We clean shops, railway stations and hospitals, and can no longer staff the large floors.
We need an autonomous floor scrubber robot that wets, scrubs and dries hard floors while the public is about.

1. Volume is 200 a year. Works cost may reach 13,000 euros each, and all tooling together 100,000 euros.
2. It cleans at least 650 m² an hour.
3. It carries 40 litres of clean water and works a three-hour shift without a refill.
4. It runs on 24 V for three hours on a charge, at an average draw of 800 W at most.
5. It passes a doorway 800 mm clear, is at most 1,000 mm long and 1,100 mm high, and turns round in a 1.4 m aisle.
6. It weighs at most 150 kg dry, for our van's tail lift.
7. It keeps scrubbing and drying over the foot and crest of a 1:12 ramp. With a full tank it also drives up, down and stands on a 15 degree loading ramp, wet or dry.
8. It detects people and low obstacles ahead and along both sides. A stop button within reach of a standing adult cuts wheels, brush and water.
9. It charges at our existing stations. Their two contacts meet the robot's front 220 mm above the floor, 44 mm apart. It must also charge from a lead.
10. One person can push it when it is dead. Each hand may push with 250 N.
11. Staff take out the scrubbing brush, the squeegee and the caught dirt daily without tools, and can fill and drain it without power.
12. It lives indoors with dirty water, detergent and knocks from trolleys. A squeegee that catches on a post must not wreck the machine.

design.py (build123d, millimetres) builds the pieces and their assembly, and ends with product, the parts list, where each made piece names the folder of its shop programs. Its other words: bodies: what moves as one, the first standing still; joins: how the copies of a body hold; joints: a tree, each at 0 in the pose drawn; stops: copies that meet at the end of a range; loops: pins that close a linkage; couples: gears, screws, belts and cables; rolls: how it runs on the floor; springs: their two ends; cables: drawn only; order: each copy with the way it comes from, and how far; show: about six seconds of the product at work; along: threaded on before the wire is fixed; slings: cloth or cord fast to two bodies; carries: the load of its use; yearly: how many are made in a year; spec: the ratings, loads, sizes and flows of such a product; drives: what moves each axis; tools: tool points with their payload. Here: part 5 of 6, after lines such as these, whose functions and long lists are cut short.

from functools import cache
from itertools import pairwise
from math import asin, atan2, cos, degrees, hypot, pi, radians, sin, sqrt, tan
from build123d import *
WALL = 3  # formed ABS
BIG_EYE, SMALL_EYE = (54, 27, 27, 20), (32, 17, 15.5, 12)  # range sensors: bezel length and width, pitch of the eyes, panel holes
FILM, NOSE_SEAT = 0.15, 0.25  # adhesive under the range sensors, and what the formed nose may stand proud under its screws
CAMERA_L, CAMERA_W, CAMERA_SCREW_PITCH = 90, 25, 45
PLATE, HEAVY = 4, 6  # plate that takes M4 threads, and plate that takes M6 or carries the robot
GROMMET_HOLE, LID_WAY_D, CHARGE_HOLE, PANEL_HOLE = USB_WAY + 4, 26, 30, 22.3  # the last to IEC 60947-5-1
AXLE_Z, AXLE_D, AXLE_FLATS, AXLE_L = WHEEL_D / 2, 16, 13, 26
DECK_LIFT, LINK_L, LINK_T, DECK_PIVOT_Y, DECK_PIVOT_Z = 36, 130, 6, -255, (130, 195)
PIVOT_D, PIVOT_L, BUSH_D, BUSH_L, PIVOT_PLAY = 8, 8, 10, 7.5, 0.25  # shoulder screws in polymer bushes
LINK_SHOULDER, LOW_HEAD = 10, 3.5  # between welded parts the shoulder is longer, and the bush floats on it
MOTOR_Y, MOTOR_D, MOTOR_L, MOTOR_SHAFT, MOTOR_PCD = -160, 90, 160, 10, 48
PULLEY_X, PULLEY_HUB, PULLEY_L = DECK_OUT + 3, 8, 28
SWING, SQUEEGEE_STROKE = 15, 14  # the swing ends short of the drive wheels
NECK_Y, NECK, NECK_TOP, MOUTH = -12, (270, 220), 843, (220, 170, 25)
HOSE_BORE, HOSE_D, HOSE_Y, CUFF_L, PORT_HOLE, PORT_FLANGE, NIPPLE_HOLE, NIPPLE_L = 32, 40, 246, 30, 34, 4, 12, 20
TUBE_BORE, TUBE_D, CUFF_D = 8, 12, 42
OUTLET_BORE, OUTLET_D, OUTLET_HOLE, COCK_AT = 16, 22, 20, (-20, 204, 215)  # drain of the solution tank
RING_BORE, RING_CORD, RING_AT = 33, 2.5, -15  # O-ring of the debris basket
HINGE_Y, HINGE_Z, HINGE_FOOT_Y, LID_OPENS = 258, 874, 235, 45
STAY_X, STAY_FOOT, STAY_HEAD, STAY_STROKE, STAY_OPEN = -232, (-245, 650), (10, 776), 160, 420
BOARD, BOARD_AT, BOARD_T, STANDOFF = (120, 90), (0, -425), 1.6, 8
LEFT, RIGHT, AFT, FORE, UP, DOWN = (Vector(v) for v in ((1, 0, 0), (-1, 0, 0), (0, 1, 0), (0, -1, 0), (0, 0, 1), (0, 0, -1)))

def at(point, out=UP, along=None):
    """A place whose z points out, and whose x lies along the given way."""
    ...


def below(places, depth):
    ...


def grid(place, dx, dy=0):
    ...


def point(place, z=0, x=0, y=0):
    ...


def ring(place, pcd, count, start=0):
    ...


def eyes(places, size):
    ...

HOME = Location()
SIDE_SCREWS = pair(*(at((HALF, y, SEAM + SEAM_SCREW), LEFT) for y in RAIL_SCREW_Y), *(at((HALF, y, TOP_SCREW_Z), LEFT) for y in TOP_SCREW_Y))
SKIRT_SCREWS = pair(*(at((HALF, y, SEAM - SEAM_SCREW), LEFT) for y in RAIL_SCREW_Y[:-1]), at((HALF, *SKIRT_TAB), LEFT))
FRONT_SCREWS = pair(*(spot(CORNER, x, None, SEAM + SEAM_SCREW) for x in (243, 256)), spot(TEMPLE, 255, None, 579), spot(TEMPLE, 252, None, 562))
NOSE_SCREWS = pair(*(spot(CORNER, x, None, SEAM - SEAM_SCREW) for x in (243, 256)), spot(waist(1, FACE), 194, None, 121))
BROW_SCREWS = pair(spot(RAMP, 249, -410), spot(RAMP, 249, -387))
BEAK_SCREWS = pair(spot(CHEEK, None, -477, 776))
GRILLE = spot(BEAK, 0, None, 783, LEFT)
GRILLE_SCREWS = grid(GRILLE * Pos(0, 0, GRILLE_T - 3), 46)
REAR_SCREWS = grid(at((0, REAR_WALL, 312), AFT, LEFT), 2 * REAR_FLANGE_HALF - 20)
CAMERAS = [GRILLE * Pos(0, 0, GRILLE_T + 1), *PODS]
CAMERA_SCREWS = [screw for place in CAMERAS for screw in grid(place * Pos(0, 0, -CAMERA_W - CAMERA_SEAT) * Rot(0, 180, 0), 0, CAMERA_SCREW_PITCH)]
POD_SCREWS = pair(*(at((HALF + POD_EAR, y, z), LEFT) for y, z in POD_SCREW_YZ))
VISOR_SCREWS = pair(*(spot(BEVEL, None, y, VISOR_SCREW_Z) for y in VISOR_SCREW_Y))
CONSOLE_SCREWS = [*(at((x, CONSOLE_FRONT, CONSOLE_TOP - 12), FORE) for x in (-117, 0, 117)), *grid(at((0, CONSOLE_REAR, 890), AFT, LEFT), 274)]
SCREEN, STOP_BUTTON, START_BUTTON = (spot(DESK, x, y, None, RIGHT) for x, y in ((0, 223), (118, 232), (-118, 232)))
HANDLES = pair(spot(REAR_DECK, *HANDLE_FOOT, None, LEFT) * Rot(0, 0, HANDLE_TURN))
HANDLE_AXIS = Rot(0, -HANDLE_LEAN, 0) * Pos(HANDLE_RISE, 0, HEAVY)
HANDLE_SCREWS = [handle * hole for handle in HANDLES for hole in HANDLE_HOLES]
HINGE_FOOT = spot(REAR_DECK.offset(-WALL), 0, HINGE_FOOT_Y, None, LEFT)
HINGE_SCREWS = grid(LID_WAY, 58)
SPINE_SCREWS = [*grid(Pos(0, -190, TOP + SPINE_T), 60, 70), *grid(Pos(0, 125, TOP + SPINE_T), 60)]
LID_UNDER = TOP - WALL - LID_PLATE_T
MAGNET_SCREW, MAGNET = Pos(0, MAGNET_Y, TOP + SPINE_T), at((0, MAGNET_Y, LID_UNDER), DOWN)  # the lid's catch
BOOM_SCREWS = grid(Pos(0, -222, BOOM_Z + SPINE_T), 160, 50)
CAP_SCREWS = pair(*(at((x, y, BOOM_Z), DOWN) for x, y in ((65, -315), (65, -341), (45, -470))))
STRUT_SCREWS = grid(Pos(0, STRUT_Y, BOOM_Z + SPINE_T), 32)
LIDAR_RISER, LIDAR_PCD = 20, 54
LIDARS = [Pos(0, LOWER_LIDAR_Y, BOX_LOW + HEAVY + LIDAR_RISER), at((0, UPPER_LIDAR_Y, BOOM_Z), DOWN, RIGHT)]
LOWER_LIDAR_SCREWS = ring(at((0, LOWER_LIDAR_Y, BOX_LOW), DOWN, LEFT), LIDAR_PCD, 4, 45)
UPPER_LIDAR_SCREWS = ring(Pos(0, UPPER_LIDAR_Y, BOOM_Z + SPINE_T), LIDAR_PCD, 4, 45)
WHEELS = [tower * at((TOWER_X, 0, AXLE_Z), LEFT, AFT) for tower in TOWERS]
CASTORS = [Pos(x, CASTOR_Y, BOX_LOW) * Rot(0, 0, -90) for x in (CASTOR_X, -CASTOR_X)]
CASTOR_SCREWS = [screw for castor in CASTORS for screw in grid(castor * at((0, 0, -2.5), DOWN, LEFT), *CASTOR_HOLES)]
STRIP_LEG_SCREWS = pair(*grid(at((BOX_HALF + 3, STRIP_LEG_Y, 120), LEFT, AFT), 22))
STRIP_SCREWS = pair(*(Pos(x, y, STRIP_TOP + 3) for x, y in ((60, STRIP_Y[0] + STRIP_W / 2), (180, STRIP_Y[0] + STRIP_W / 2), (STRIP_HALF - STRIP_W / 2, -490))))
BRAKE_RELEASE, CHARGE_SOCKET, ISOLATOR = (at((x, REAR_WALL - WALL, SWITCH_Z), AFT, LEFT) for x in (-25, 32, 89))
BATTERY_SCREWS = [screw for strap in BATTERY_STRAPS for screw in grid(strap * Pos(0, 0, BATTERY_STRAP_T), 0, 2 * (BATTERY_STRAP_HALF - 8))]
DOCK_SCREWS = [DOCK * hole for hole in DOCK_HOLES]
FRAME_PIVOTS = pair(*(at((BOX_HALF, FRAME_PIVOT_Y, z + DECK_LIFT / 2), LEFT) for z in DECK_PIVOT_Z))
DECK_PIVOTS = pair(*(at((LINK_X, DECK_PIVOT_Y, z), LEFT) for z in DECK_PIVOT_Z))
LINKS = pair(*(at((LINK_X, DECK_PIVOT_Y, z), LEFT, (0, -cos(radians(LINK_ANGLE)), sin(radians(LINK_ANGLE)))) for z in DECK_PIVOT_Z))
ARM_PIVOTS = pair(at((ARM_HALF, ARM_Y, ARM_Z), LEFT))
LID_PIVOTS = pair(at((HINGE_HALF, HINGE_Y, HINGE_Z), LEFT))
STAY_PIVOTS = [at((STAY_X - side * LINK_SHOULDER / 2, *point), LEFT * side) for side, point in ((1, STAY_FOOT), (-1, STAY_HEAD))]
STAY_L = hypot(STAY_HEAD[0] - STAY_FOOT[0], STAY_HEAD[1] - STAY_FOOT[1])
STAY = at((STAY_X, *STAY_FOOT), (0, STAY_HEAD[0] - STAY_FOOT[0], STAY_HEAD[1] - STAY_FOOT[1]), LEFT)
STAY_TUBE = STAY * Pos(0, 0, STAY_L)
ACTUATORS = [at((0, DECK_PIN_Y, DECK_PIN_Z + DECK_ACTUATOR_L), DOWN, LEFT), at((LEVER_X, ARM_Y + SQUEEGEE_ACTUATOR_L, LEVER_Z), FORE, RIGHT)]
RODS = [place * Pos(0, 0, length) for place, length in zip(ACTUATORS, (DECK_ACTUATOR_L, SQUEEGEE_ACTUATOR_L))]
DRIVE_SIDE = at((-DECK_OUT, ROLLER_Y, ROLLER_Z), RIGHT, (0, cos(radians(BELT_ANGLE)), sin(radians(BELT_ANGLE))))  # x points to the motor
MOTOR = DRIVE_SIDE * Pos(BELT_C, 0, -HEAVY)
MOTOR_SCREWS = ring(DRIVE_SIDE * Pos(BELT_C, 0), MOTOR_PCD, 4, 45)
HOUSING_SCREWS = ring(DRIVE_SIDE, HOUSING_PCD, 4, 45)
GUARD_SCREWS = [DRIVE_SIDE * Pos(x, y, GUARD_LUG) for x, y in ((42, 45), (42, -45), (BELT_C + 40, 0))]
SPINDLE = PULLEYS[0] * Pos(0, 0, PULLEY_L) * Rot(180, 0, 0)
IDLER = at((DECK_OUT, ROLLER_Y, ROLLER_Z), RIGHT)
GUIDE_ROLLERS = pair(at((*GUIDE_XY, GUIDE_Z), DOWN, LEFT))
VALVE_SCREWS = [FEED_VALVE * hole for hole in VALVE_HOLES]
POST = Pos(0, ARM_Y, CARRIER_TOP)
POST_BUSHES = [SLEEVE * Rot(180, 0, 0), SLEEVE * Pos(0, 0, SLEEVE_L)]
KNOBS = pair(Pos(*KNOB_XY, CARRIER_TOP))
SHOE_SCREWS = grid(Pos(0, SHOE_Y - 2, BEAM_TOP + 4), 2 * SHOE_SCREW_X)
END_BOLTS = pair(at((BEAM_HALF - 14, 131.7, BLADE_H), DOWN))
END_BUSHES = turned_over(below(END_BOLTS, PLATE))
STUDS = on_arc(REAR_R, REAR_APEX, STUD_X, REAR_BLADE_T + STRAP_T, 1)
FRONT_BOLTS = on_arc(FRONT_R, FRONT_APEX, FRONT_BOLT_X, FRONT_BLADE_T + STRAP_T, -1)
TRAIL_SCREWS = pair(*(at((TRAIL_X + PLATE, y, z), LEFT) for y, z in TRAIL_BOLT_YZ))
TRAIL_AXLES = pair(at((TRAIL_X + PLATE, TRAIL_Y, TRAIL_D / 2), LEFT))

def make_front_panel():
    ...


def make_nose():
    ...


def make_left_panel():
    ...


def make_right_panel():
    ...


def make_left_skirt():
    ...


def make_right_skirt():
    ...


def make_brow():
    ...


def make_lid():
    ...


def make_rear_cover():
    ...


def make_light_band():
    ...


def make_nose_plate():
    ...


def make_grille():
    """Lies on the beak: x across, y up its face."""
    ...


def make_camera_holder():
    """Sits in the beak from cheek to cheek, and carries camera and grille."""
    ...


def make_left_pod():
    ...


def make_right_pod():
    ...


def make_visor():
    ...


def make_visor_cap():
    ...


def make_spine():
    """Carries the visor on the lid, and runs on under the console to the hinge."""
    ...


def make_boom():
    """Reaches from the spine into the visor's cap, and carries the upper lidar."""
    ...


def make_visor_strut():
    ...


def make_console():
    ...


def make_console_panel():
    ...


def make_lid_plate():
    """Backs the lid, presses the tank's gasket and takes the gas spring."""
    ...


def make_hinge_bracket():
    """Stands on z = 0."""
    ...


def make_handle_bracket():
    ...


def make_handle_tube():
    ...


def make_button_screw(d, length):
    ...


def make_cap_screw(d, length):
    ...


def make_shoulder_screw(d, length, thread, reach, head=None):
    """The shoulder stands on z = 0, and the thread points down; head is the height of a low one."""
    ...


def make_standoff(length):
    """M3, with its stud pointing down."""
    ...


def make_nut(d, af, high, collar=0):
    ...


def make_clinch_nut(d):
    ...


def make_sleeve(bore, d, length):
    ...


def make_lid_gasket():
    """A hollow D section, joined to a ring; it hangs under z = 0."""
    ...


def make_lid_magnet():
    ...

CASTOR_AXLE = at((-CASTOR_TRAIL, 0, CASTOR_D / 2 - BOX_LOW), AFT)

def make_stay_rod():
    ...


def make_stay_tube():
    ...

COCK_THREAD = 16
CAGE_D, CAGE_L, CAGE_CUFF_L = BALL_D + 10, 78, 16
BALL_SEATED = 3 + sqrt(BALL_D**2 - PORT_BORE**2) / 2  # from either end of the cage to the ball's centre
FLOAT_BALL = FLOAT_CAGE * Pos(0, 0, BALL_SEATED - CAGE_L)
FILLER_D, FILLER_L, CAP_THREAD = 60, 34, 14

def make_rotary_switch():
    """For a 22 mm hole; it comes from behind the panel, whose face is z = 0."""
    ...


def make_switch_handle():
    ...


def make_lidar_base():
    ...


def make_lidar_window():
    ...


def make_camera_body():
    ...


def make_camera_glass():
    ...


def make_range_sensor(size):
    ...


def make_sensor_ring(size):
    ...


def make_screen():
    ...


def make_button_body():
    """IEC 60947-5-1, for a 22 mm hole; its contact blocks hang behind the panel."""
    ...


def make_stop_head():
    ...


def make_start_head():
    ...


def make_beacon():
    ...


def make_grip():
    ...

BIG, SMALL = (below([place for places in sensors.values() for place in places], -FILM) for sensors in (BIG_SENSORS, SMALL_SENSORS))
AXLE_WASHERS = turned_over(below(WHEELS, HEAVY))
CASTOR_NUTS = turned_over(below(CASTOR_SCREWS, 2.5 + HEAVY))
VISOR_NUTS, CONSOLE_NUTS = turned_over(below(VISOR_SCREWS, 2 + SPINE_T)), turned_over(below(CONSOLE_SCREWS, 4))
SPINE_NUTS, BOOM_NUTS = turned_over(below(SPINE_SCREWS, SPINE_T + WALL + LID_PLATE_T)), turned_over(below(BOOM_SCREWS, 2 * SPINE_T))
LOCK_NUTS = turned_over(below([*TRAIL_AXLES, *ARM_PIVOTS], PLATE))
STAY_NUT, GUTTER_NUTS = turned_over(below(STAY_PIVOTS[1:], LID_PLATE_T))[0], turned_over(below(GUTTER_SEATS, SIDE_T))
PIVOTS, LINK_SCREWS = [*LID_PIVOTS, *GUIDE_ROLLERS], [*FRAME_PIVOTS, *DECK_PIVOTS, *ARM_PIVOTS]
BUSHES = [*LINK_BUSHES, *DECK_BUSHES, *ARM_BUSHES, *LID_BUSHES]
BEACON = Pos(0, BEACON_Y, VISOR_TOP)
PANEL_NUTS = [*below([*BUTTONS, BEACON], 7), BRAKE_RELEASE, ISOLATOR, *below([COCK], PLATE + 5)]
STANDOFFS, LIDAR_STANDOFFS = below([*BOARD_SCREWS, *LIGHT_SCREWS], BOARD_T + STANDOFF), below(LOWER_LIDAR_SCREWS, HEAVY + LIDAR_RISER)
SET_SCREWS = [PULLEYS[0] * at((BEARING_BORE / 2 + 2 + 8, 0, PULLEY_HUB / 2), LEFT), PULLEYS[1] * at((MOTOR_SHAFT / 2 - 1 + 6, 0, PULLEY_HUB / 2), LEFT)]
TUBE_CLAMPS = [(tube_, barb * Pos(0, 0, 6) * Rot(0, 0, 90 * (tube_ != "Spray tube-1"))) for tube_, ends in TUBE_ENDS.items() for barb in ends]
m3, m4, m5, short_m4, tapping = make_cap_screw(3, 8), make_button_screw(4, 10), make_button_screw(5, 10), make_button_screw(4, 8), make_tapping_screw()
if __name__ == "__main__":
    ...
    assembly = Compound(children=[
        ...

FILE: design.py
        CHARGE_SOCKET * Pos(0, 0, -PLATE - 5) * make_nut(CHARGE_HOLE, 36, 5),  # Socket nut-1
        ISOLATOR * make_rotary_switch(),  # Isolator-1
        ISOLATOR * make_switch_handle(),  # Isolator key-1
        BRAKE_RELEASE * make_rotary_switch(),  # Brake release-1
        BRAKE_RELEASE * make_switch_handle(),  # Brake release lever-1
        *[place * make_lidar_base() for place in LIDARS],  # Lidar base
        *[place * make_lidar_window() for place in LIDARS],  # Lidar window
        *[place * make_standoff(LIDAR_RISER) for place in LIDAR_STANDOFFS],  # Lidar standoff
        *[place * make_cap_screw(3, 12) for place in LOWER_LIDAR_SCREWS],  # Lower lidar screw
        *[place * m3 for place in UPPER_LIDAR_SCREWS],  # Upper lidar screw
        *[place * make_camera_body() for place in CAMERAS],  # Depth camera
        *[place * make_camera_glass() for place in CAMERAS],  # Camera glass
        *[place * m3 for place in CAMERA_SCREWS],  # Camera screw
        *[place * make_range_sensor(BIG_EYE) for place in BIG],  # Large range sensor
        *[place * make_sensor_ring(BIG_EYE) for place in below(eyes(BIG, BIG_EYE), -1)],  # Large sensor ring
        *[place * make_range_sensor(SMALL_EYE) for place in SMALL],  # Small range sensor
        *[place * make_sensor_ring(SMALL_EYE) for place in below(eyes(SMALL, SMALL_EYE), -1)],  # Small sensor ring
        HOME * make_nose(),  # Nose-1
        *[place * m4 for place in below(NOSE_SCREWS, -NOSE_SEAT)],  # Nose screw
        HOME * make_nose_plate(),  # Nose plate-1
        HOME * make_left_skirt(),  # Left skirt-1
        HOME * make_right_skirt(),  # Right skirt-1
        *[place * m4 for place in SKIRT_SCREWS],  # Skirt screw
        HOME * make_left_panel(),  # Left panel-1
        HOME * make_right_panel(),  # Right panel-1
        *[place * m4 for place in SIDE_SCREWS],  # Side screw
        HOME * make_front_panel(),  # Front panel-1
        HOME * make_light_band(),  # Light band-1
        *[place * m4 for place in FRONT_SCREWS],  # Front screw
        HOME * make_brow(),  # Brow-1
        *[place * m4 for place in BROW_SCREWS],  # Brow screw
        GRILLE * make_camera_holder(),  # Camera holder-1
        GRILLE * make_grille(),  # Grille-1
        *[place * tapping for place in (*BEAK_SCREWS, *GRILLE_SCREWS)],  # Beak screw
        HOME * make_rear_cover(),  # Rear cover-1
        *[place * m4 for place in REAR_SCREWS],  # Rear screw
        HOME * make_left_pod(),  # Left pod-1
        HOME * make_right_pod(),  # Right pod-1
        *[place * make_button_screw(4, 20) for place in POD_SCREWS],  # Pod screw
        *[place * make_handle_bracket() for place in HANDLES],  # Handle bracket
        *[place * HANDLE_AXIS * make_handle_tube() for place in HANDLES],  # Handle tube
        *[place * HANDLE_AXIS * make_grip() for place in HANDLES],  # Grip
        *[place * make_sleeve(6.4, 12, WALL) for place in below(HANDLE_SCREWS, HEAVY + WALL)],  # Handle spacer
        *[place * make_button_screw(6, 20) for place in HANDLE_SCREWS],  # Handle screw
        HINGE_FOOT * make_hinge_bracket(),  # Hinge bracket-1
        *[place * make_button_screw(6, 16) for place in HINGE_SCREWS],  # Hinge screw
        HOME * make_lid(),  # Lid-1
        HOME * make_lid_plate(),  # Lid plate-1
        Pos(0, NECK_Y, LID_UNDER) * make_lid_gasket(),  # Lid gasket-1
        MAGNET * make_lid_magnet(),  # Lid magnet-1
        MAGNET_SCREW * make_button_screw(4, 16),  # Magnet screw-1
        *[place * make_clinch_nut(5) for place in SPINE_NUTS],  # Spine nut
        *[place * make_clinch_nut(5) for place in BOOM_NUTS],  # Boom nut
        *[place * make_clinch_nut(4) for place in VISOR_NUTS],  # Visor nut
        *[place * make_clinch_nut(4) for place in CONSOLE_NUTS],  # Console nut
        HOME * make_spine(),  # Spine-1
        *[place * make_button_screw(5, 12) for place in SPINE_SCREWS],  # Spine screw
        HOME * make_boom(),  # Boom-1
        *[place * m5 for place in BOOM_SCREWS],  # Boom screw
        HOME * make_visor(),  # Visor-1
        *[place * short_m4 for place in VISOR_SCREWS],  # Visor screw
        HOME * make_visor_cap(),  # Visor cap-1
        HOME * make_visor_strut(),  # Visor strut-1
        *[place * tapping for place in (*STRUT_SCREWS, *CAP_SCREWS)],  # Cap screw
        HOME * make_console(),  # Console-1
        HOME * make_console_panel(),  # Console panel-1
        *[place * short_m4 for place in CONSOLE_SCREWS],  # Console screw
        SCREEN * make_screen(),  # Touch screen-1
        STOP_BUTTON * make_button_body(),  # Emergency stop-1
        STOP_BUTTON * make_stop_head(),  # Emergency stop head-1
        START_BUTTON * make_button_body(),  # Start button-1
        START_BUTTON * make_start_head(),  # Start button head-1
        BEACON * make_beacon(),  # Beacon-1
        *[place * make_nut(22, 27, 5) for place in PANEL_NUTS],  # Panel nut
        STAY * make_stay_rod(),  # Gas spring rod-1
        STAY_TUBE * make_stay_tube(),  # Gas spring tube-1
        *[place * make_shoulder_screw(PIVOT_D, LINK_SHOULDER, 5, 8, LOW_HEAD) for place in STAY_PIVOTS],  # Stay screw
        STAY_NUT * make_clinch_nut(5),  # Stay nut-1
    ])

# ---------------------------------------------------------------- product
GREY, DARK, BLACK, STAINLESS = "#b9c1c4 paint", "#66727f paint", "black paint", "stainless steel"
STEEL, S355, SHEET_304, ALLOY, SPRING_301 = "mild steel S235", "structural steel S355", "stainless steel 304", "aluminium 5052-H32", "stainless spring steel 301"


def xyz(v):
    return [round(c, 3) for c in (v.position if isinstance(v, Location) else v)]


def way(place):
    return xyz(Plane(place).z_dir)


def made(material, finish, *names, **more):
    return {name: {"folder": name.lower().replace(" ", "_"), "material": material, "finish": finish, **more} for name in names}


def standard(size, *names, finish=STAINLESS):
    return {name: {"bought": size, "finish": finish} for name in names}


def unit(sold_as, *parts, **more):
    """A bought unit; each part is (name, material, finish, grams), and the first takes the other words."""
    return {name: {"bought": sold_as, "material": material, "finish": finish, "grams": grams, **(more if k == 0 else {})} for k, (name, material, finish, grams) in enumerate(parts)}


def thread(d, pitch, places, length, male=False):
    return [{"male": male, "d": d, "pitch": pitch, "from": xyz(place), "to": xyz(point(place, -length))} for place in places]


def copies(name, *numbers):
    return [f"{name}-{k}" for k in numbers]


def every(name, count):
    return copies(name, *range(1, count + 1))


def one(*names):
    return [f"{name}-1" for name in names]


def joined(how, first, *others):
    return [[first, other, how] for other in others]


def hinge(name, on, moves, place, axis=None, **more):
    return {"name": name, "type": "hinge", "on": on, "moves": moves, "at": xyz(place), "axis": xyz(axis) if axis else way(place), **more}


def slide(name, on, moves, place, axis, stroke):
    return {"name": name, "type": "slide", "on": on, "moves": moves, "at": xyz(place), "axis": xyz(axis), "range": [0, stroke]}


def loop(first, second, place):
    return {"between": [first, second], "at": xyz(place), "axis": xyz(LEFT)}


def put(names, side=None, travel=0):
    """One step; side is a direction, or a place whose z gives it."""
    step = {"put": [names] if isinstance(names, str) else names}
    return {**step, "from": way(side) if isinstance(side, Location) else xyz(side), "travel": travel} if side else step


def fit(name, places, travel=25, only=None):
    """Copies that go in down the z of their places: one step for each direction."""
    ways = {}
    for k, place in enumerate(places, 1):
        if only is None or k in only:
            ways.setdefault(tuple(way(place)), []).append(f"{name}-{k}")
    return [put(names, Vector(side), travel) for side, names in ways.items()]


def group(name, steps, side, travel):
    return [{"group": name, "steps": steps}, put("@" + name, side, travel)]


def led(names, *moves):
    """A step with several straight moves, from its place outward."""
    return {"put": [names] if isinstance(names, str) else names, "path": [xyz(Vector(move)) for move in moves]}


def threaded(*names):
    """Hoses are bent into place, and the rear blade is stretched over its splayed studs"""
    return [{"put": [name], "in_place": "threaded"} for name in names]


def clipped(name, *numbers):
    """Clips are opened to go round their hoses; O-rings are folded into their grooves"""
    return [{"put": [copy], "in_place": "opened"} for copy in copies(name, *numbers)]


def sensors(cover):
    """The range sensors of one cover, from (size, number) pairs."""
    return [put([f"{size} range sensor-{k}", *copies(f"{size} sensor ring", 2 * k - 1, 2 * k)], (BIG if size == "Large" else SMALL)[k - 1], 25) for size, k in SENSORS_IN[cover]]


SENSORS_IN = {
    "Front panel-1": [("Large", 1), ("Large", 2)],
    "Brow-1": [("Large", 3), ("Large", 4), ("Small", 1), ("Small", 2)],
    "Left panel-1": [("Large", 5)],
    "Right panel-1": [("Large", 6)],
    "Rear cover-1": [("Large", 7), ("Large", 8)],
    "Nose-1": [("Small", k) for k in (3, 4, 5, 6)],
    "Left skirt-1": [("Small", 7), ("Small", 9)],
    "Right skirt-1": [("Small", 8), ("Small", 10)],
}
SIDES = (("left", 1, LEFT), ("right", 2, RIGHT))

PIECES = {
    **made("ABS", GREY, "Front panel", "Left panel", "Right panel", "Brow", "Lid", "Rear cover", "Nose plate"),
    **made("ABS", DARK, "Nose", "Left skirt", "Right skirt"),
    **made("acrylic", "#19d3f5 plastic", "Light band"),
    **made("PA12", "black plastic", "Grille", "Camera holder", "Left pod", "Right pod", "Visor strut", "Suction shoe", "Debris basket"),
    **made("PETG", "black plastic", "Belt guard"),
    **made("PA12", "#0a5fe0 paint", "Visor cap"),
    **made(ALLOY, GREY, "Visor", "Console", "Console panel"),
    **made(ALLOY, BLACK, "Spine", "Boom", "Lid plate", "Gutter"),
    **made(STEEL, BLACK, "Floor plate", "Rail", "Cross member", "Front bar", "Skirt tab", "Castor box", "Lidar liner", "Wheel tower", "Actuator bridge", "Bridge lug", "Rear lug", "Cock tab", "Light bracket"),
    **made(STEEL, BLACK, "Left frame", "Right frame", "Shelf", "Stay post", "Tank bar", "Rear bridge", "Battery strap", "Strip carrier", "Hinge bracket", "Handle bracket", "Handle tube"),
    **made(STEEL, BLACK, "Link", "Lower link", "Torsion tube", "Lift lever", "Pivot sleeve"),
    **made(S355, BLACK, "Lift arm", "Carrier"),
    **made(SHEET_304, BLACK, "Beam top", "Beam rear wall", "Beam front wall", "Rear strap", "Front strap", "Trail lug", "Trail arm"),
    **made(SHEET_304, BLACK, "Hood", "Drive plate", "Idler side plate", "Spray bar", "Spray nipple", "Guide tab", "Deck lug", "Idler plate", "Debris tray", "Tray end", "Tray face"),
    **made(SHEET_304, STAINLESS, "Spindle", "Idler stub", "Pivot post", "Bearing housing", "Standpipe", "Standpipe leg"),
    **made(SPRING_301, STAINLESS, "Centring spring"),
    **made("acetal (POM)", "black plastic", "Idler cup"),
    **made("HDPE", "#d9dcd6 plastic", "Solution tank", "Recovery tank", "Hose port", "Drain port", "Outlet port", "Tube nipple"),
    **made("rubber NR", "#a3201f rubber", "Rear blade"),
    **made("rubber NR", "black rubber", "Front blade"),
    **made("rubber EPDM", "black rubber", "Left cable seal", "Right cable seal", "Battery pad", "Tank shim", "End seal"),
    **made("FR4", "green", "Switching board", "Light board"),
    **standard("ISO7380 M4x10 with nylon locking patch", "Nose screw", "Skirt screw", "Side screw", "Front screw", "Brow screw", "Rear screw", "Strip screw", "Guard screw", "Blade screw"),
    **standard("ISO7380 M4x8 with nylon locking patch", "Frame screw", "Battery screw", "Bracket screw", "Unit screw", "Pump screw"),
    **standard("ISO7380 M4x8 with nylon locking patch", "Shoe screw", "Trail screw", "Visor screw", "Console screw"),
    **standard("ISO7380 M4x12 with thread lock", "Housing screw"),
    **standard("ISO7380 M4x16 with nylon locking patch", "Magnet screw"),
    **standard("ISO7380 M4x20 with nylon locking patch", "Pod screw", "End bolt"),
    **standard("ISO7380 M4x30 with nylon locking patch", "Fan screw"),
    **standard("ISO7380 M5x10 with thread lock", "Tank bar screw", "Gutter screw", "Strip carrier screw", "Boom screw"),
    **standard("ISO7380 M5x12 with nylon locking patch", "Motor screw", "Spine screw"),
    **standard("ISO7380 M6x12 with thread lock", "Idler screw"),
    **standard("ISO7380 M6x16 with thread lock", "Hinge screw"),
    **standard("ISO7380 M6x20 with nylon locking patch", "Handle screw"),
    **standard("ISO4762 M3x8 with nylon locking patch", "Upper lidar screw", "Camera screw", "Valve screw", "Dock screw"),
    **standard("ISO4762 M3x6 with nylon locking patch", "Board screw"),
    **standard("ISO4762 M3x12 with nylon locking patch", "Lower lidar screw"),
    **standard("ISO4762 M8x70", "Post bolt"),

    **standard("ISO4017 M8x16 with thread lock", "Castor bolt"),
    **standard("ISO4026 M5x8 with thread lock", "Roller set screw"),
    **standard("ISO4026 M4x6 with thread lock", "Motor set screw"),
    **standard("TAPPING 3.5x13", "Beak screw", "Cap screw"),
    **standard("ISO7089 M16", "Axle washer"),
    **standard("ISO4032 M8", "Castor nut"),
    **standard("ISO4032 M16 with thread lock", "Axle nut"),
    **standard("CLINCH M4", "Cover nut", "Visor nut", "Console nut", finish="zinc steel"),
    **standard("CLINCH M5", "Tank bar nut", "Gutter nut", "Spine nut", "Boom nut", "Stay nut", finish="zinc steel"),
    **standard("CLINCH M6", "Bridge nut", finish="zinc steel"),
    **standard("ISO10511 M4", "Buffer nut", "End nut"),
    **standard("ISO7040 M5", "Clevis nut"),
    **standard("ISO7040 M6", "Lock nut"),
    **standard("ISO7040 M8", "Post nut"),
    **standard("DIN315 M5", "Wing nut"),
    **standard("ISO2338 5x12", "Locating pin"),
    **standard(f"ORING {RING_BORE}x{RING_CORD} EPDM", "Port ring", finish="black rubber"),
    **standard("BEARING 6002", "Bearing outer ring", "Bearing inner ring"),
    **unit("weld stud M5 x 16, ISO 13918 PT, stainless", ("Blade stud", SHEET_304, STAINLESS, 2.1), threads=thread(5, 0.8, [Pos(0, 0, 16)], 14, True)),
    **unit("weld stud M8 x 16, ISO 13918 PT, stainless", ("Knob stud", SHEET_304, STAINLESS, 5.3), threads=thread(8, 1.25, [Pos(0, 0, 16)], 14, True)),
    **unit("large washer ISO 7093 M8", ("Post washer", SHEET_304, STAINLESS, 6)),
    **unit("parallel key DIN 6885 A 5 x 5 x 20", ("Key", SHEET_304, STAINLESS, 4)),
    **unit("spacer sleeve 15.1 x 19 x 16", ("Bearing spacer", SHEET_304, STAINLESS, 13)),
    **unit("spacer sleeve 15.1 x 19 x 9", ("Pulley spacer", SHEET_304, STAINLESS, 7.5)),
    **unit("spacer sleeve 6.4 x 12 x 3", ("Handle spacer", SHEET_304, STAINLESS, 2)),
    **unit("spacer sleeve 4.3 x 8 x 10", ("End bush", "brass", "brass", 3)),
    **unit("hexagon standoff M3 x 8, male and female, stainless, with thread lock", ("Board standoff", SHEET_304, STAINLESS, 1.6), threads=[*thread(3, 0.5, [HOME], 5, True), *thread(3, 0.5, [Pos(0, 0, STANDOFF)], 6)]),
    **unit("hexagon standoff M3 x 20, male and female, stainless, with thread lock", ("Lidar standoff", SHEET_304, STAINLESS, 4), threads=[*thread(3, 0.5, [HOME], 5, True), *thread(3, 0.5, [Pos(0, 0, LIDAR_RISER)], 8)]),
    **unit("shoulder screw 8 x 8, M6 x 9 threaded to the shoulder, stainless, with thread lock", ("Pivot screw", SHEET_304, STAINLESS, 10), threads=thread(6, 1, [HOME], 9, True)),
    **unit("low-head shoulder screw 8 x 10, M6 x 11 threaded to the shoulder, stainless, with thread lock", ("Link screw", SHEET_304, STAINLESS, 9.5), threads=thread(6, 1, [HOME], 11, True)),
    **unit("low-head shoulder screw 8 x 10, M5 x 8 threaded to the shoulder, stainless, with thread lock", ("Stay screw", SHEET_304, STAINLESS, 8.5), threads=thread(5, 0.8, [HOME], 8, True)),
    **unit("shoulder screw 8 x 20, M6, ISO 7379, stainless", ("Trail axle", SHEET_304, STAINLESS, 15), threads=thread(6, 1, [HOME], 11, True)),
    **unit("shoulder screw 6 x 20, M5, ISO 7379, 12.9, zinc plated", ("Clevis screw", "alloy steel", "zinc steel", 8), threads=thread(5, 0.8, [HOME], 9.5, True)),
    **unit("flanged plain bush 8 x 10 x 7.5, flange 15, plastic", ("Pivot bush", "filled pa6 with solid lubricant", "dark grey plastic", 0.45)),
    **unit("flanged plain bush 20 x 23 x 16.5, flange 30, plastic", ("Post bush", "filled pa6 with solid lubricant", "dark grey plastic", 3)),
    **unit("star knob 40, M8 threaded bush, DIN 6336", ("Squeegee knob", "pa6, glass-filled", "white plastic", 21), threads=thread(8, 1.25, [Pos(0, 0, 14)], 14)),
    **unit("captive star knob 32, M6x12 stud with retaining ring, DIN 6336", ("Deck knob", "pa6, glass-filled", "black plastic", 15), threads=thread(6, 1, [HOME], 12, True)),
    **unit("push-in rubber grommet for a 20 mm hole, bore 16, 2 mm panel", ("Grommet", "rubber", "black rubber", 1.5), flexible=True),
    **unit("push-in rubber grommet for a 20 mm hole, bore 14, 4 mm panel", ("Floor grommet", "rubber", "black rubber", 2.3), flexible=True),
    **unit("push-in rubber grommet for a 44 mm hole, bore 30, 3 mm panel", ("Hose grommet", "rubber", "black rubber", 8), flexible=True),
    **unit("hollow D-section seal 12 x 9, EPDM sponge, self-adhesive, 4 N per 100 mm at 2 mm of squeeze", ("Lid gasket", "rubber EPDM", "black rubber", 25), flexible=True),
    **unit("push-in rubber bush for a 26 mm hole, bore 21, 10 mm panel", ("Hinge grommet", "rubber", "black rubber", 4), flexible=True),
    **unit("rubber buffer mount 15 x 15 M4, two studs 10 mm", ("Buffer plate", "zinc steel", "zinc steel", 2.9), ("Buffer rubber", "rubber, 55 shore a", "black rubber", 2.4), threads=thread(4, 0.7, [HOME], 10, True)),
    **unit("worm-drive hose clip 32-50, 9 wide, DIN 3017, stainless", ("Hose clamp", SHEET_304, STAINLESS, 8), flexible=True),
    **unit("worm-drive hose clip 25-40, 9 wide, DIN 3017, stainless", ("Sleeve clamp", SHEET_304, STAINLESS, 7), flexible=True),
    **unit("worm-drive hose clip 16-27, 9 wide, DIN 3017, stainless", ("Outlet clamp", SHEET_304, STAINLESS, 5), flexible=True),
    **unit("mini worm-drive hose clip 8-14, 6 wide, stainless", ("Tube clamp", SHEET_304, STAINLESS, 1.5), flexible=True),
    **unit("pot magnet 20 x 15, neodymium, 130 N, M4 bush", ("Lid magnet", "zinc steel", "zinc steel", 19), threads=thread(4, 0.7, [Pos(0, 0, 9)], 9)),
    **unit("panel nut M30 x 1.5", ("Socket nut", "pa66", "grey plastic", 4), threads=thread(CHARGE_HOLE, 1.5, [Pos(0, 0, 5)], 5)),
    **unit("panel nut M22 x 1.5", ("Panel nut", "pa66", "grey plastic", 3), threads=thread(22, 1.5, [Pos(0, 0, 5)], 5)),
    **unit(
        "geared brushless hub motor 6.5 inch, 24 V 250 W, planetary 25:1, 30 N m peak, with encoder and spring-applied brake 30 N m with hand release, IP65",
        ("Hub motor stator", "steel", "zinc steel", 2900), ("Hub motor rotor", "aluminium", "aluminium", 1500), ("Hub motor cover", "aluminium", "#cfd6da paint", 250), ("Tyre", "polyurethane", "#b8652c rubber", 350),
        threads=thread(AXLE_D, 2, [HOME], AXLE_L, True),
    ),
    **unit("stainless plate castor with double ball race, wheel 75 mm polyurethane, 100 high, for 75 kg", ("Castor plate", SHEET_304, STAINLESS, 153), ("Castor fork", SHEET_304, STAINLESS, 194), ("Castor wheel", "polyurethane", "grey", 87)),
    **unit("guide roller 30 x 7.5, bore 8.2, polyamide", ("Guide roller", "PA6", "white plastic", 5)),
    **unit("wheel 44 x 19.5, bore 8.2, polyurethane on polyamide", ("Trailing wheel", "PA6", "black plastic", 32)),
    **unit("strip brush, nylon, 42 mm trim, bent to a U, with M4 inserts", ("Strip brush", "nylon bristle", "#101112", 280), threads=thread(4, 0.7, below(STRIP_SCREWS, 3), 9)),
    **unit("roller brush 100 x 450, nylon bristle on a PP core with a drive socket at each end", ("Roller core", "PP", "black plastic", 420), ("Roller bristles", "nylon bristle", "#2b2e33", 480)),
    **unit("brushless motor 24 V 300 W, 1750 rpm, 1.65 N m, with Hall sensors, IP54", ("Brush motor stator", "steel", BLACK, 2900), ("Brush motor rotor", "steel", "steel", 1300), threads=thread(5, 0.8, ring(HOME, MOTOR_PCD, 4, 45), 10)),
    **unit("timing pulley HTD 5M, 40 teeth, 15 mm belt, bore 15, keyway, without flanges", ("Roller pulley", "aluminium 6061", "aluminium", 170), threads=thread(5, 0.8, [at((20, 0, PULLEY_HUB / 2), LEFT)], 10.2)),
    **unit("timing pulley HTD 5M, 16 teeth, 15 mm belt, bore 10", ("Motor pulley", "aluminium 6061", "aluminium", 25), threads=thread(4, 0.7, [at((10, 0, PULLEY_HUB / 2), LEFT)], 5)),
    **unit("timing belt round-tooth 5 mm (HTD 5M), 15 wide, endless, 400 long, 80 teeth", ("Timing belt", "rubber", "black rubber", 21), flexible=True),
    **unit("electric linear actuator 24 V, 500 N, 10 mm/s, stroke 50, self-locking, with end switches and potentiometer, IP65", ("Actuator housing", "aluminium and zinc", "aluminium", 560), ("Actuator rod", "stainless steel", "chrome", 170)),
    **unit("gas spring with eyes 8/18, stroke 160, length 420, filled to 100 N", ("Gas spring tube", STEEL, BLACK, 170), ("Gas spring rod", "steel C35", "chrome", 105)),
    **unit("pipe elbow 32 mm, 90 degrees, PVC", ("Elbow", "PVC", "#8d979b plastic", 40)),
    **unit("corrugated suction hose, bore 32, with moulded cuffs, 0.9 m", ("Suction hose", "TPU", "black rubber", 330), tube=HOSE_D),
    **unit("corrugated stretch drain hose, bore 32, with moulded pinch cuffs, 0.5 m at rest", ("Drain hose", "TPU", "black rubber", 220), tube=HOSE_D),
    **unit("expanding drain plug 26, with wing screw and strap", ("Drain plug", "rubber EPDM", "black rubber", 18)),
    **unit("rubber hose, bore 32, EPDM, 42 long", ("Vacuum sleeve", "rubber EPDM", "black rubber", 21), tube=HOSE_D),
    **unit("water hose 16 x 22, EPDM, cut to length", ("Outlet hose", "rubber EPDM", "black rubber", 58), tube=OUTLET_D),
    **unit("bulkhead ball cock DN12, PP, with a 16 mm barb, for a 22 mm hole", ("Drain cock", "PP", "grey plastic", 38), threads=thread(22, 1.5, [Pos(0, 0, -1)], COCK_THREAD - 1, True)),
    **{name: unit("water hose 8 x 12, EPDM, cut to length", (name, "rubber EPDM", "black rubber", grams), tube=TUBE_D)[name] for name, grams in (("Pump tube", 4), ("Recycle tube", 9), ("Return tube", 9), ("Feed tube", 24), ("Spray tube", 9))},
    **unit("diaphragm pump 24 V 15 W, 1.5 L/min, 2 bar, with spring-loaded valves", ("Pump", "PP", "black plastic", 420)),
    **unit("washable suction filter, 50 micron, 60 x 130, with a cuff for a 12 mm pipe", ("Water filter", "PP", "#2f63b8 plastic", 70), ("Water filter cuff", "rubber EPDM", "black rubber", 3)),
    **unit("solenoid valve 24 V 5 W, normally closed, 8 mm barbs, with a union nut on its inlet", ("Feed valve", "PP", "black plastic", 130)),
    **unit("fan 24 V 6 W, 60 x 25, 55 m3/h, IP55, with finger guard", ("Fan", "PBT", "black plastic", 75)),
    **unit("brushless bypass vacuum motor 24 V 350 W, 13 kPa, with its driver", ("Vacuum motor", "steel", "zinc steel", 2300)),
    **unit("exhaust silencer for 40 mm pipe, foam lined", ("Silencer", "rubber EPDM", "black rubber", 320)),
    **unit("float shut-off elbow with cage, 40 mm ball and lint screen, with a cuff for a 32 mm pipe", ("Float cage", "PP", "black plastic", 42), ("Float ball", "PP", "white plastic", 9), ("Float cage cuff", "rubber EPDM", "black rubber", 8)),
    **unit("push-fit coupling for pipes of 32 to 34, EPDM", ("Pipe coupling", "rubber EPDM", "black rubber", 24)),
    **unit("optical level sensor 5 V in a push-in grommet, 12 mm hole", ("Level sensor", "rubber EPDM", "black rubber", 12)),
    **unit("spin-weld filler neck 60 x 6, HDPE, with strainer, for a 56 mm hole", ("Filler neck", "HDPE", "#d9dcd6 plastic", 35), threads=thread(FILLER_D, 6, [Pos(0, 0, FILLER_L)], CAP_THREAD, True)),
    **unit("vented screw cap 60 x 6, with gasket", ("Filler cap", "HDPE", "#2f63b8 plastic", 22), threads=thread(FILLER_D, 6, [HOME], CAP_THREAD)),
    **unit("LiFePO4 battery 24 V 100 Ah, with BMS (protection and thermistor) and 100 A terminal fuse", ("Battery", "steel", "#2a2d31 paint", 22000)),
    **unit("fanless navigation computer 12 V 45 W, with real-time controller, inertial sensor, CAN and Wi-Fi", ("Computer", "aluminium", "black anodised", 1100)),
    **unit("two-channel servo driver 24 V, 2 x 30 A peak, with encoder inputs, brake outputs and CAN", ("Wheel driver", "aluminium", "aluminium", 550)),
    **unit("brushless motor driver 24 V 30 A, with current sensing and CAN", ("Brush driver", "aluminium", "aluminium", 330)),
    **unit("contactor unit 24 V 100 A, with safety relay (monitored reset), coil diode, four branch fuses and return bar", ("Contactor", "PA6", "black plastic", 620)),
    **unit("fuse box 24 V 100 A, with three branch fuses and return bar", ("Fuse box", "PA6", "black plastic", 380)),
    **unit("battery isolator 24 V 100 A, with removable key, IP65, for a 22 mm hole", ("Isolator", "pa66", "black plastic", 110), ("Isolator key", "pa66", "red plastic", 9), threads=thread(22, 1.5, [Pos(0, 0, 9)], 12, True)),
    **unit(
        "quarter-turn control for two Bowden cables, locking past centre, with a limit switch, for a 22 mm hole",
        ("Brake release", "zinc", "black plastic", 160), ("Brake release lever", "pa66", "yellow plastic", 9), threads=thread(22, 1.5, [Pos(0, 0, 9)], 12, True),
    ),
    **unit("DC-DC converter 24 V to 12 V 10 A and 5 V 5 A", ("Converter", "aluminium", "aluminium", 220)),
    **unit("charging contact block, 2 poles, 24 V 60 A, contacts 7 mm proud, with docking relay", ("Dock block", "PA6", "black plastic", 130)),
    **unit("charging socket, 2 poles, 24 V 30 A, with cap, IP67, for a 30 mm hole", ("Charging socket", "pa66", "black plastic", 45), threads=thread(CHARGE_HOLE, 1.5, [Pos(0, 0, -1)], 15, True)),
    **unit("2D lidar 360 degrees, 5 V 2 W, 70 x 40", ("Lidar base", "aluminium", "black plastic", 130), ("Lidar window", "PC", "#3a2420 plastic", 60), threads=thread(3, 0.5, ring(at((0, 0, 0), DOWN, LEFT), LIDAR_PCD, 4, 45), 7)),
    **unit("stereo depth camera 90 x 25 x 25, USB 5 V 2 W", ("Depth camera", "aluminium", "aluminium", 66), ("Camera glass", "glass", "black plastic", 6), threads=thread(3, 0.5, grid(at((0, 0, -CAMERA_W), DOWN, LEFT), 0, CAMERA_SCREW_PITCH), 5.5)),
    **unit("twin ultrasonic range sensor, 54 x 28 bezel, 5 V, RS-485", ("Large range sensor", "ABS", "black plastic", 22), ("Large sensor ring", "aluminium", "aluminium", 1)),
    **unit("twin ultrasonic range sensor, 32 x 17 bezel, 5 V, RS-485", ("Small range sensor", "ABS", "black plastic", 9), ("Small sensor ring", "aluminium", "#5a6068", 0.3)),
    **unit("touch screen 7 inch, 12 V 5 W, with adhesive gasket", ("Touch screen", "glass", "black plastic", 420)),
    **unit("compact emergency stop switch for a 22 mm hole, latching mushroom, two NC contacts, IP65", ("Emergency stop", "pa66", "yellow plastic", 45), ("Emergency stop head", "PC", "red plastic", 14), threads=thread(22, 1.5, [Pos(0, 0, -1)], 14, True)),
    **unit("compact push button for a 22 mm hole, one NO contact, IP65", ("Start button", "pa66", "black plastic", 42), ("Start button head", "PC", "green plastic", 2.5), threads=thread(22, 1.5, [Pos(0, 0, -1)], 14, True)),
    **unit("LED beacon 24 V 2 W, amber, for a 22 mm hole", ("Beacon", "PC", "#f59a23 plastic", 45), threads=thread(22, 1.5, [Pos(0, 0, -1)], 15, True)),
    **unit("rubber grip for 25 mm tube, 127 long", ("Grip", "rubber", "black rubber", 60)),
}

BODIES = {
    "frame": ["Floor plate-1"],
    **{f"{side} wheel": [f"{name}-{k}" for name in ("Hub motor rotor", "Hub motor cover", "Tyre")] for side, k, out in SIDES},
    **{f"{side} castor fork": [f"Castor fork-{k}"] for side, k, out in SIDES},
    **{f"{side} castor wheel": [f"Castor wheel-{k}"] for side, k, out in SIDES},
    "lower links": [*every("Lower link", 2), "Torsion tube-1", *copies("Pivot bush", 1, 3), *copies("Link screw", 5, 7)],
    **{f"{side} link": [f"Link-{k}", f"Pivot bush-{2 * k}", f"Link screw-{2 * k + 4}"] for side, k, out in SIDES},
    "deck": [
        *one("Hood", "Drive plate", "Idler side plate", "Spray bar", "Spray nipple", "Deck lug", "Bearing housing", "Timing belt", "Brush motor stator", "Belt guard"),
        *one("Idler plate", "Debris tray", "Tray end", "Tray face", "Idler stub", "Idler screw", "Feed valve", "Spray tube"), *every("Locating pin", 2), *every("Deck knob", 2),
        *every("Guide tab", 2), *copies("Pivot bush", 5, 6, 7, 8), *copies("Pivot screw", 3, 4), *copies("Tube clamp", 8, 9), *every("Housing screw", 4), *every("Bearing outer ring", 2), "Bearing inner ring-3",
        *every("Motor screw", 4), *every("Guard screw", 3), *every("Valve screw", 2),
    ],
    "roller": [*one("Spindle", "Key", "Bearing spacer", "Pulley spacer", "Roller pulley", "Roller set screw", "Roller core", "Roller bristles"), *every("Bearing inner ring", 2)],
    "idler": ["Idler cup-1", "Bearing outer ring-3"],
    "brush rotor": one("Brush motor rotor", "Motor pulley", "Motor set screw"),
    **{f"{side} guide roller": [f"Guide roller-{k}"] for side, k, out in SIDES},
    **{f"{name} actuator": [f"{part}-{k}" for part in ("Actuator housing", "Clevis screw", "Clevis nut")] for k, name in ((1, "deck"), (2, "squeegee"))},
    **{f"{name} rod": [f"Actuator rod-{k}", f"Clevis screw-{k + 2}", f"Clevis nut-{k + 2}"] for k, name in ((1, "deck"), (2, "squeegee"))},
    "lift arm": [*one("Lift arm", "Lift lever", "Pivot sleeve"), *every("Post bush", 2), *copies("Link screw", 9, 10), *copies("Lock nut", 3, 4), *every("Centring spring", 2)],
    "squeegee": [
        *one("Carrier", "Pivot post", "Post bolt", "Post washer", "Post nut", "Beam top", "Beam rear wall", "Beam front wall", "Rear blade", "Front blade", "Rear strap", "Front strap", "Suction shoe", "Elbow"),
        *every("Blade stud", len(STUDS)), *every("Wing nut", len(STUDS)), *every("Blade screw", len(FRONT_BOLTS)), *every("Trail screw", 4),
        *(copy for name in ("End seal", "End bolt", "End bush", "End nut", "Trail lug", "Trail arm", "Trail axle", "Lock nut", "Shoe screw", "Knob stud", "Squeegee knob") for copy in every(name, 2)),
    ],
    **{f"{side} trailing wheel": [f"Trailing wheel-{k}"] for side, k, out in SIDES},
    "lid": [
        *one("Lid", "Lid plate", "Lid gasket", "Spine", "Boom", "Visor", "Visor cap", "Visor strut", "Console", "Console panel", "Touch screen", "Beacon"),
        *one("Emergency stop", "Emergency stop head", "Start button", "Start button head"), "Lidar base-2", "Lidar window-2", *copies("Pivot bush", 11, 12),
        *one("Lid magnet", "Magnet screw", "Stay nut"), "Stay screw-2", *every("Spine nut", 6), *every("Boom nut", 4), *every("Visor nut", 6), *every("Console nut", 5),
        *every("Spine screw", 6), *every("Boom screw", 4), *every("Visor screw", 6), *every("Cap screw", 8), *every("Console screw", 5), *every("Panel nut", 3), *every("Upper lidar screw", 4),
    ],
    "stay rod": ["Gas spring rod-1"],
    "stay tube": ["Gas spring tube-1"],
    "float": ["Float ball-1"],
}

BUSHED = ["Lower link-1", "Link-1", "Lower link-2", "Link-2", *2 * ["Idler side plate-1"], *2 * ["Drive plate-1"], *every("Wheel tower", 2), *2 * ["Spine-1"]]
JOINS = [  # welds in metal are MIG or TIG fillets, but for the studs; the tanks' ports, nipples and filler neck are spin welded
    *joined("weld", "Floor plate-1", *every("Rail", 2), *every("Cross member", 4), "Actuator bridge-1", "Cock tab-1"),
    *(join for k in (1, 2) for join in joined("weld", f"Rail-{k}", *every("Cross member", 4), "Front bar-1", f"Skirt tab-{k}")),
    *joined("weld", "Castor box-1", *copies("Cross member", 1, 2), "Lidar liner-1"),
    *(join for k in (1, 2) for join in joined("weld", f"Wheel tower-{k}", *copies("Cross member", 3, 4))),
    ["Actuator bridge-1", "Bridge lug-1", "weld"], ["Cross member-4", "Rear lug-1", "weld"],
    *joined("weld", "Shelf-1", "Left frame-1", "Right frame-1"), ["Right frame-1", "Stay post-1", "weld"],
    *(join for side, k, out in SIDES for join in joined("press", f"{side.title()} frame-1", *every("Tank bar nut", 3 * k)[-3:], *every("Cover nut", 10 * k)[-10:], f"Gutter nut-{k}")),
    *joined("press", "Rear bridge-1", *every("Bridge nut", 6)), *joined("press", "Lid plate-1", *every("Spine nut", 6), "Stay nut-1"), *joined("press", "Spine-1", *every("Boom nut", 4), *every("Visor nut", 6)),
    *joined("press", "Console panel-1", *every("Console nut", 3)), *joined("press", "Console-1", *copies("Console nut", 4, 5)),
    *joined("weld", "Drive plate-1", "Hood-1", "Spray bar-1", "Guide tab-2"), *joined("weld", "Idler side plate-1", "Hood-1", "Spray bar-1", "Guide tab-1"),
    ["Spray bar-1", "Spray nipple-1", "weld"], ["Hood-1", "Deck lug-1", "weld"], *joined("weld", "Debris tray-1", "Tray end-1", "Tray face-1"),
    *joined("weld", "Torsion tube-1", *every("Lower link", 2)),
    *joined("weld", "Lift arm-1", "Lift lever-1", "Pivot sleeve-1"),
    *joined("weld", "Beam top-1", "Beam rear wall-1", "Beam front wall-1", *every("Trail lug", 2), *every("Knob stud", 2)), *joined("weld", "Beam rear wall-1", *every("Blade stud", len(STUDS))),
    *([f"Handle bracket-{k}", f"Handle tube-{k}", "weld"] for k in (1, 2)), ["Spine-1", "Console-1", "weld"], ["Standpipe-1", "Standpipe leg-1", "weld"],
    *joined("weld", "Solution tank-1", *every("Tube nipple", 2), "Outlet port-1", "Filler neck-1"), *joined("weld", "Recovery tank-1", *every("Hose port", 2), "Drain port-1", "Tube nipple-3"),
    *([bushed, f"Pivot bush-{k}", "press"] for k, bushed in enumerate(BUSHED, 1)), *joined("press", "Pivot sleeve-1", *every("Post bush", 2)),
    *joined("press", "Spindle-1", *every("Bearing inner ring", 2)),
    ["Idler cup-1", "Bearing outer ring-3", "press"], ["Idler stub-1", "Bearing inner ring-3", "press"], ["Idler side plate-1", "Locating pin-1", "press"], ["Drive plate-1", "Locating pin-2", "press"],
    *([f"Handle tube-{k}", f"Grip-{k}", "press"] for k in (1, 2)),
    *joined("press", "Solution tank-1", *every("Level sensor", 2)), ["Recovery tank-1", "Level sensor-3", "press"],
    *joined("press", "Port ring-1", "Hose port-1", "Debris basket-1"), *joined("press", "Pipe coupling-1", "Hose port-2", "Standpipe-1"), *joined("press", "Float cage cuff-1", "Standpipe-1", "Float cage-1"),
    *joined("press", "Water filter cuff-1", "Tube nipple-3", "Water filter-1"), ["Vacuum motor-1", "Silencer-1", "press"], *joined("press", "Elbow-2", "Hose grommet-1", "Drain plug-1"),
    *joined("clamp", "Drain hose-1", *every("Hose clamp", 2)), *joined("clamp", "Vacuum sleeve-1", *every("Sleeve clamp", 2)), *joined("clamp", "Outlet hose-1", *every("Outlet clamp", 2)),
    *([tube_, f"Tube clamp-{k}", "clamp"] for k, (tube_, place) in enumerate(TUBE_CLAMPS, 1)),
    ["Suction hose-1", "Hose port-1", "press"], *joined("press", "Drain hose-1", "Drain port-1", "Elbow-2"), *joined("press", "Vacuum sleeve-1", "Hose port-2", "Vacuum motor-1"),
    *joined("press", "Outlet hose-1", "Outlet port-1", "Drain cock-1"), *joined("press", "Pump tube-1", "Tube nipple-1", "Pump-1"), *joined("press", "Recycle tube-1", "Tube nipple-3", "Pump-2"),
    *joined("press", "Return tube-1", "Pump-2", "Tube nipple-2"), ["Feed tube-1", "Pump-1", "press"], *joined("press", "Spray tube-1", "Feed valve-1", "Spray nipple-1"),
    *([f"Battery strap-{k}", f"Battery pad-{k}", "glue"] for k in (1, 2)), *joined("glue", "Floor plate-1", *one("Left cable seal", "Right cable seal")),
    *joined("glue", "Beam top-1", *every("End seal", 2)), ["Tank shim-1", "Solution tank-1", "rests"],
    ["Suction shoe-1", "Elbow-1", "glue"], ["Front panel-1", "Light band-1", "glue"], ["Front bar-1", "Nose plate-1", "glue"], ["Lid plate-1", "Lid gasket-1", "glue"], ["Console panel-1", "Touch screen-1", "glue"],
    *([cover, f"{size} range sensor-{k}", "glue"] for cover, places in SENSORS_IN.items() for size, k in places),
]

JOINTS = [
    *(hinge(f"{side} wheel", "frame", f"{side} wheel", WHEELS[k - 1], LEFT) for side, k, out in SIDES),
    *(hinge(f"{side} castor swivel", "frame", f"{side} castor fork", CASTORS[k - 1]) for side, k, out in SIDES),
    *(hinge(f"{side} castor wheel", f"{side} castor fork", f"{side} castor wheel", CASTORS[k - 1] * CASTOR_AXLE, LEFT) for side, k, out in SIDES),
    hinge("lower links", "frame", "lower links", FRAME_PIVOTS[0], LEFT),
    *(hinge(f"{side} link", "frame", f"{side} link", FRAME_PIVOTS[2 * k - 1], LEFT) for side, k, out in SIDES),
    hinge("deck pivot", "lower links", "deck", DECK_PIVOTS[0], LEFT),
    hinge("deck actuator pivot", "frame", "deck actuator", ACTUATORS[0], LEFT),
    slide("deck lift", "deck actuator", "deck rod", RODS[0], UP, DECK_LIFT),  # at work the rod goes on by 14 in the deck's slot, and the deck stays on the floor
    hinge("roller", "deck", "roller", DRIVE_SIDE, LEFT),
    hinge("idler", "deck", "idler", IDLER, LEFT),
    hinge("brush rotor", "deck", "brush rotor", MOTOR, LEFT),
    *(hinge(f"{side} guide roller", "deck", f"{side} guide roller", GUIDE_ROLLERS[k - 1]) for side, k, out in SIDES),
    hinge("lift arm", "frame", "lift arm", ARM_PIVOTS[0], LEFT),
    hinge("squeegee actuator pivot", "frame", "squeegee actuator", ACTUATORS[1], LEFT),
    slide("squeegee lift", "squeegee actuator", "squeegee rod", RODS[1], FORE, SQUEEGEE_STROKE),  # likewise by 7 in the lever's slot
    hinge("squeegee swing", "lift arm", "squeegee", POST, range=[-SWING, SWING]),
    *(hinge(f"{side} trailing wheel", "squeegee", f"{side} trailing wheel", TRAIL_AXLES[k - 1], LEFT) for side, k, out in SIDES),
    hinge("lid", "frame", "lid", LID_PIVOTS[0], RIGHT, range=[0, LID_OPENS]),
    hinge("stay pivot", "frame", "stay rod", STAY, LEFT),
    {**slide("stay", "stay rod", "stay tube", STAY_TUBE, Plane(STAY).z_dir, round(STAY_OPEN - STAY_L, 1)), "holds_by": one("Gas spring tube", "Gas spring rod")},
    {**slide("float", "frame", "float", FLOAT_BALL, UP, round(CAGE_L - 2 * BALL_SEATED, 1)), "holds_by": "load"},
]

ORDER = [
    put("Floor plate-1"), put(every("Rail", 2), DOWN, 60), put(every("Cross member", 4), DOWN, 60), put("Front bar-1", FORE, 120),
    put(["Castor box-1", *every("Wheel tower", 2), *every("Skirt tab", 2)], DOWN, 60), put(one("Rear lug", "Cock tab"), DOWN, 100), put("Lidar liner-1", FORE, 120),
    *group("actuator bridge", [put("Actuator bridge-1"), put("Bridge lug-1", DOWN, 90)], UP, 120),
    *(put([f"{name}-{k}" for name in ("Castor plate", "Castor fork", "Castor wheel")], DOWN, 60) for k in (1, 2)),
    *(led([f"Castor bolt-{k + 1}" for k, bolt in enumerate(CASTOR_SCREWS) if (bolt.position - CASTORS[k // 4].position).dot(out) > 0], DOWN * 17, out * 12, DOWN * 100) for side, k, out in SIDES),
    *fit("Castor nut", CASTOR_NUTS), put("Grommet-3", AFT, 10),
    *group("lower lidar", [put(one("Lidar base", "Lidar window")), *fit("Lidar standoff", LIDAR_STANDOFFS, 10)], FORE, 110), *fit("Lower lidar screw", LOWER_LIDAR_SCREWS, 35),
    put("Dock block-1", AFT, 30), *fit("Dock screw", DOCK_SCREWS), put("Charging socket-1", AFT, 40), put("Socket nut-1", FORE, 30),
    put(one("Left cable seal", "Right cable seal", "Floor grommet"), UP, 20), put(one("Brake release", "Isolator"), FORE, 60), put(["Drain cock-1", *copies("Panel nut", 4, 5)], AFT, 60),
    put(one("Brake release lever", "Isolator key"), AFT, 30), put("Panel nut-6", FORE, 40),
    *group("strip brush", [put("Strip carrier-1"), put("Strip brush-1", DOWN, 20), *fit("Strip screw", STRIP_SCREWS)], DOWN, 140),
    *fit("Strip carrier screw", STRIP_LEG_SCREWS),
    put(one("Actuator housing", "Actuator rod"), DOWN, 350), put("Clevis screw-1", LEFT, 32), put("Clevis nut-1", RIGHT, 15),
    put(["Actuator housing-2", "Actuator rod-2"], DOWN, 250), put("Clevis screw-2", LEFT, 32), put("Clevis nut-2", RIGHT, 15),
    *group("lower links", [put("Torsion tube-1"), *fit("Lower link", LINKS[::2], 15), *fit("Pivot bush", BUSHES, 12, (1, 3))], DOWN, 200),
    *(step for side, k, out in SIDES for step in group(f"{side} link", [put(f"Link-{k}"), *fit("Pivot bush", BUSHES, 12, [2 * k])], out, 70)),
    *fit("Link screw", LINK_SCREWS, 25, (1, 2, 3, 4)),
    *group("deck", [
        put("Hood-1"), put("Drive plate-1", RIGHT, 20), put("Spray bar-1", FORE, 40), put("Idler side plate-1", LEFT, 20), put(one("Spray nipple", "Deck lug"), UP, 60),
        put("Guide tab-1", LEFT, 20), put("Guide tab-2", RIGHT, 20), put("Locating pin-1", LEFT, 20), put("Locating pin-2", RIGHT, 20), *fit("Pivot bush", BUSHES, 12, (5, 6, 7, 8)),
        *group("spindle", [
            put("Bearing housing-1"), put(["Bearing outer ring-2", "Bearing inner ring-2"], RIGHT, 45), put("Spindle-1", LEFT, 90), put("Bearing spacer-1", RIGHT, 70), put(one("Bearing outer ring", "Bearing inner ring"), RIGHT, 55),
        ], LEFT, 600),
        *fit("Housing screw", HOUSING_SCREWS), put("Pulley spacer-1", RIGHT, 45), put("Key-1", Plane(SPINDLE).x_dir, 10), put("Roller pulley-1", RIGHT, 40), put("Roller set screw-1", SET_SCREWS[0], 20),
        put(one("Brush motor stator", "Brush motor rotor"), LEFT, 45), *fit("Motor screw", MOTOR_SCREWS), put("Motor pulley-1", RIGHT, 40), put("Motor set screw-1", SET_SCREWS[1], 15),
        {"put": ["Timing belt-1"], "in_place": "wound"},  # endless: with the motor slid in, it goes round the small pulley and slides on the large, which has no flanges
        put("Belt guard-1", RIGHT, 45), *fit("Guard screw", GUARD_SCREWS),
        put("Feed valve-1", UP, 30), *fit("Valve screw", VALVE_SCREWS), *threaded("Spray tube-1"), *clipped("Tube clamp", 8, 9), put(every("Guide roller", 2), DOWN, 40), *fit("Pivot screw", PIVOTS, 25, (3, 4)),
        put(one("Roller core", "Roller bristles"), LEFT, 480),
        *group("idler", [
            put("Idler plate-1"),
            *group("idler bearing", [put("Idler cup-1"), put(["Bearing outer ring-3", "Bearing inner ring-3"], RIGHT, 25), put("Idler stub-1", LEFT, 40)], RIGHT, 20), put("Idler screw-1", LEFT, 25),
        ], LEFT, 60),
        *group("tray", [put("Debris tray-1"), put("Tray end-1", RIGHT, 20), put("Tray face-1", LEFT, 20)], LEFT, 480), put(every("Deck knob", 2), LEFT, 25),
    ], DOWN, 260),
    *fit("Link screw", LINK_SCREWS, 25, (5, 6, 7, 8)), put("Clevis screw-3", LEFT, 32), put("Clevis nut-3", RIGHT, 15), *fit("Pivot bush", BUSHES, 12, (9, 10)),
    *group("lift arm", [
        put("Lift arm-1"), put(one("Lift lever", "Pivot sleeve"), UP, 60), *fit("Post bush", POST_BUSHES),
        put("Pivot post-1", DOWN, 70), put("Carrier-1", DOWN, 70), put("Post bolt-1", DOWN, 80), put("Post washer-1", UP, 25), put("Post nut-1", UP, 25), put(every("Centring spring", 2), DOWN, 12),
    ], DOWN, 240),
    *fit("Link screw", LINK_SCREWS, 25, (9, 10)), *fit("Lock nut", LOCK_NUTS, 12, (3, 4)), led("Clevis screw-4", LEFT * 60, AFT * 75, DOWN * 250), put("Clevis nut-4", RIGHT, 15),
    *(put([f"{name}-{k}" for name in ("Hub motor stator", "Hub motor rotor", "Hub motor cover", "Tyre")], out, 120) for side, k, out in SIDES),
    *fit("Axle washer", AXLE_WASHERS, 40), *fit("Axle nut", AXLE_WASHERS, 40),
    *group("squeegee", [
        put("Beam top-1"), put(one("Beam rear wall", "Beam front wall"), DOWN, 20), put([*every("Trail lug", 2), *every("Knob stud", 2)], UP, 40), *fit("Blade stud", STUDS),
        *fit("End bolt", END_BOLTS, 65), *fit("End bush", END_BUSHES), *fit("End nut", END_BUSHES), put(every("End seal", 2), DOWN, 60), *threaded("Rear blade-1"),
        put("Rear strap-1", AFT, 60), *fit("Wing nut", STUDS, 14), put("Front blade-1", FORE, 20), put("Front strap-1", FORE, 20), *fit("Blade screw", FRONT_BOLTS),
        *(put(f"Trail arm-{k}", AFT, 40) for k in (1, 2)), *fit("Trail screw", TRAIL_SCREWS), put(every("Trailing wheel", 2), AFT, 50), *fit("Trail axle", TRAIL_AXLES, 35), *fit("Lock nut", LOCK_NUTS, 12, (1, 2)),
        put("Suction shoe-1", UP, 20), *fit("Shoe screw", SHOE_SCREWS), put("Elbow-1", UP, 30),
    ], AFT, 200),
    *fit("Squeegee knob", KNOBS),
    put("Battery-1", UP, 150), *(step for side, k, out in SIDES for step in group(f"{side} strap", [put(f"Battery strap-{k}"), put(f"Battery pad-{k}", out, 40)], UP, 280)),
    *fit("Battery screw", BATTERY_SCREWS),
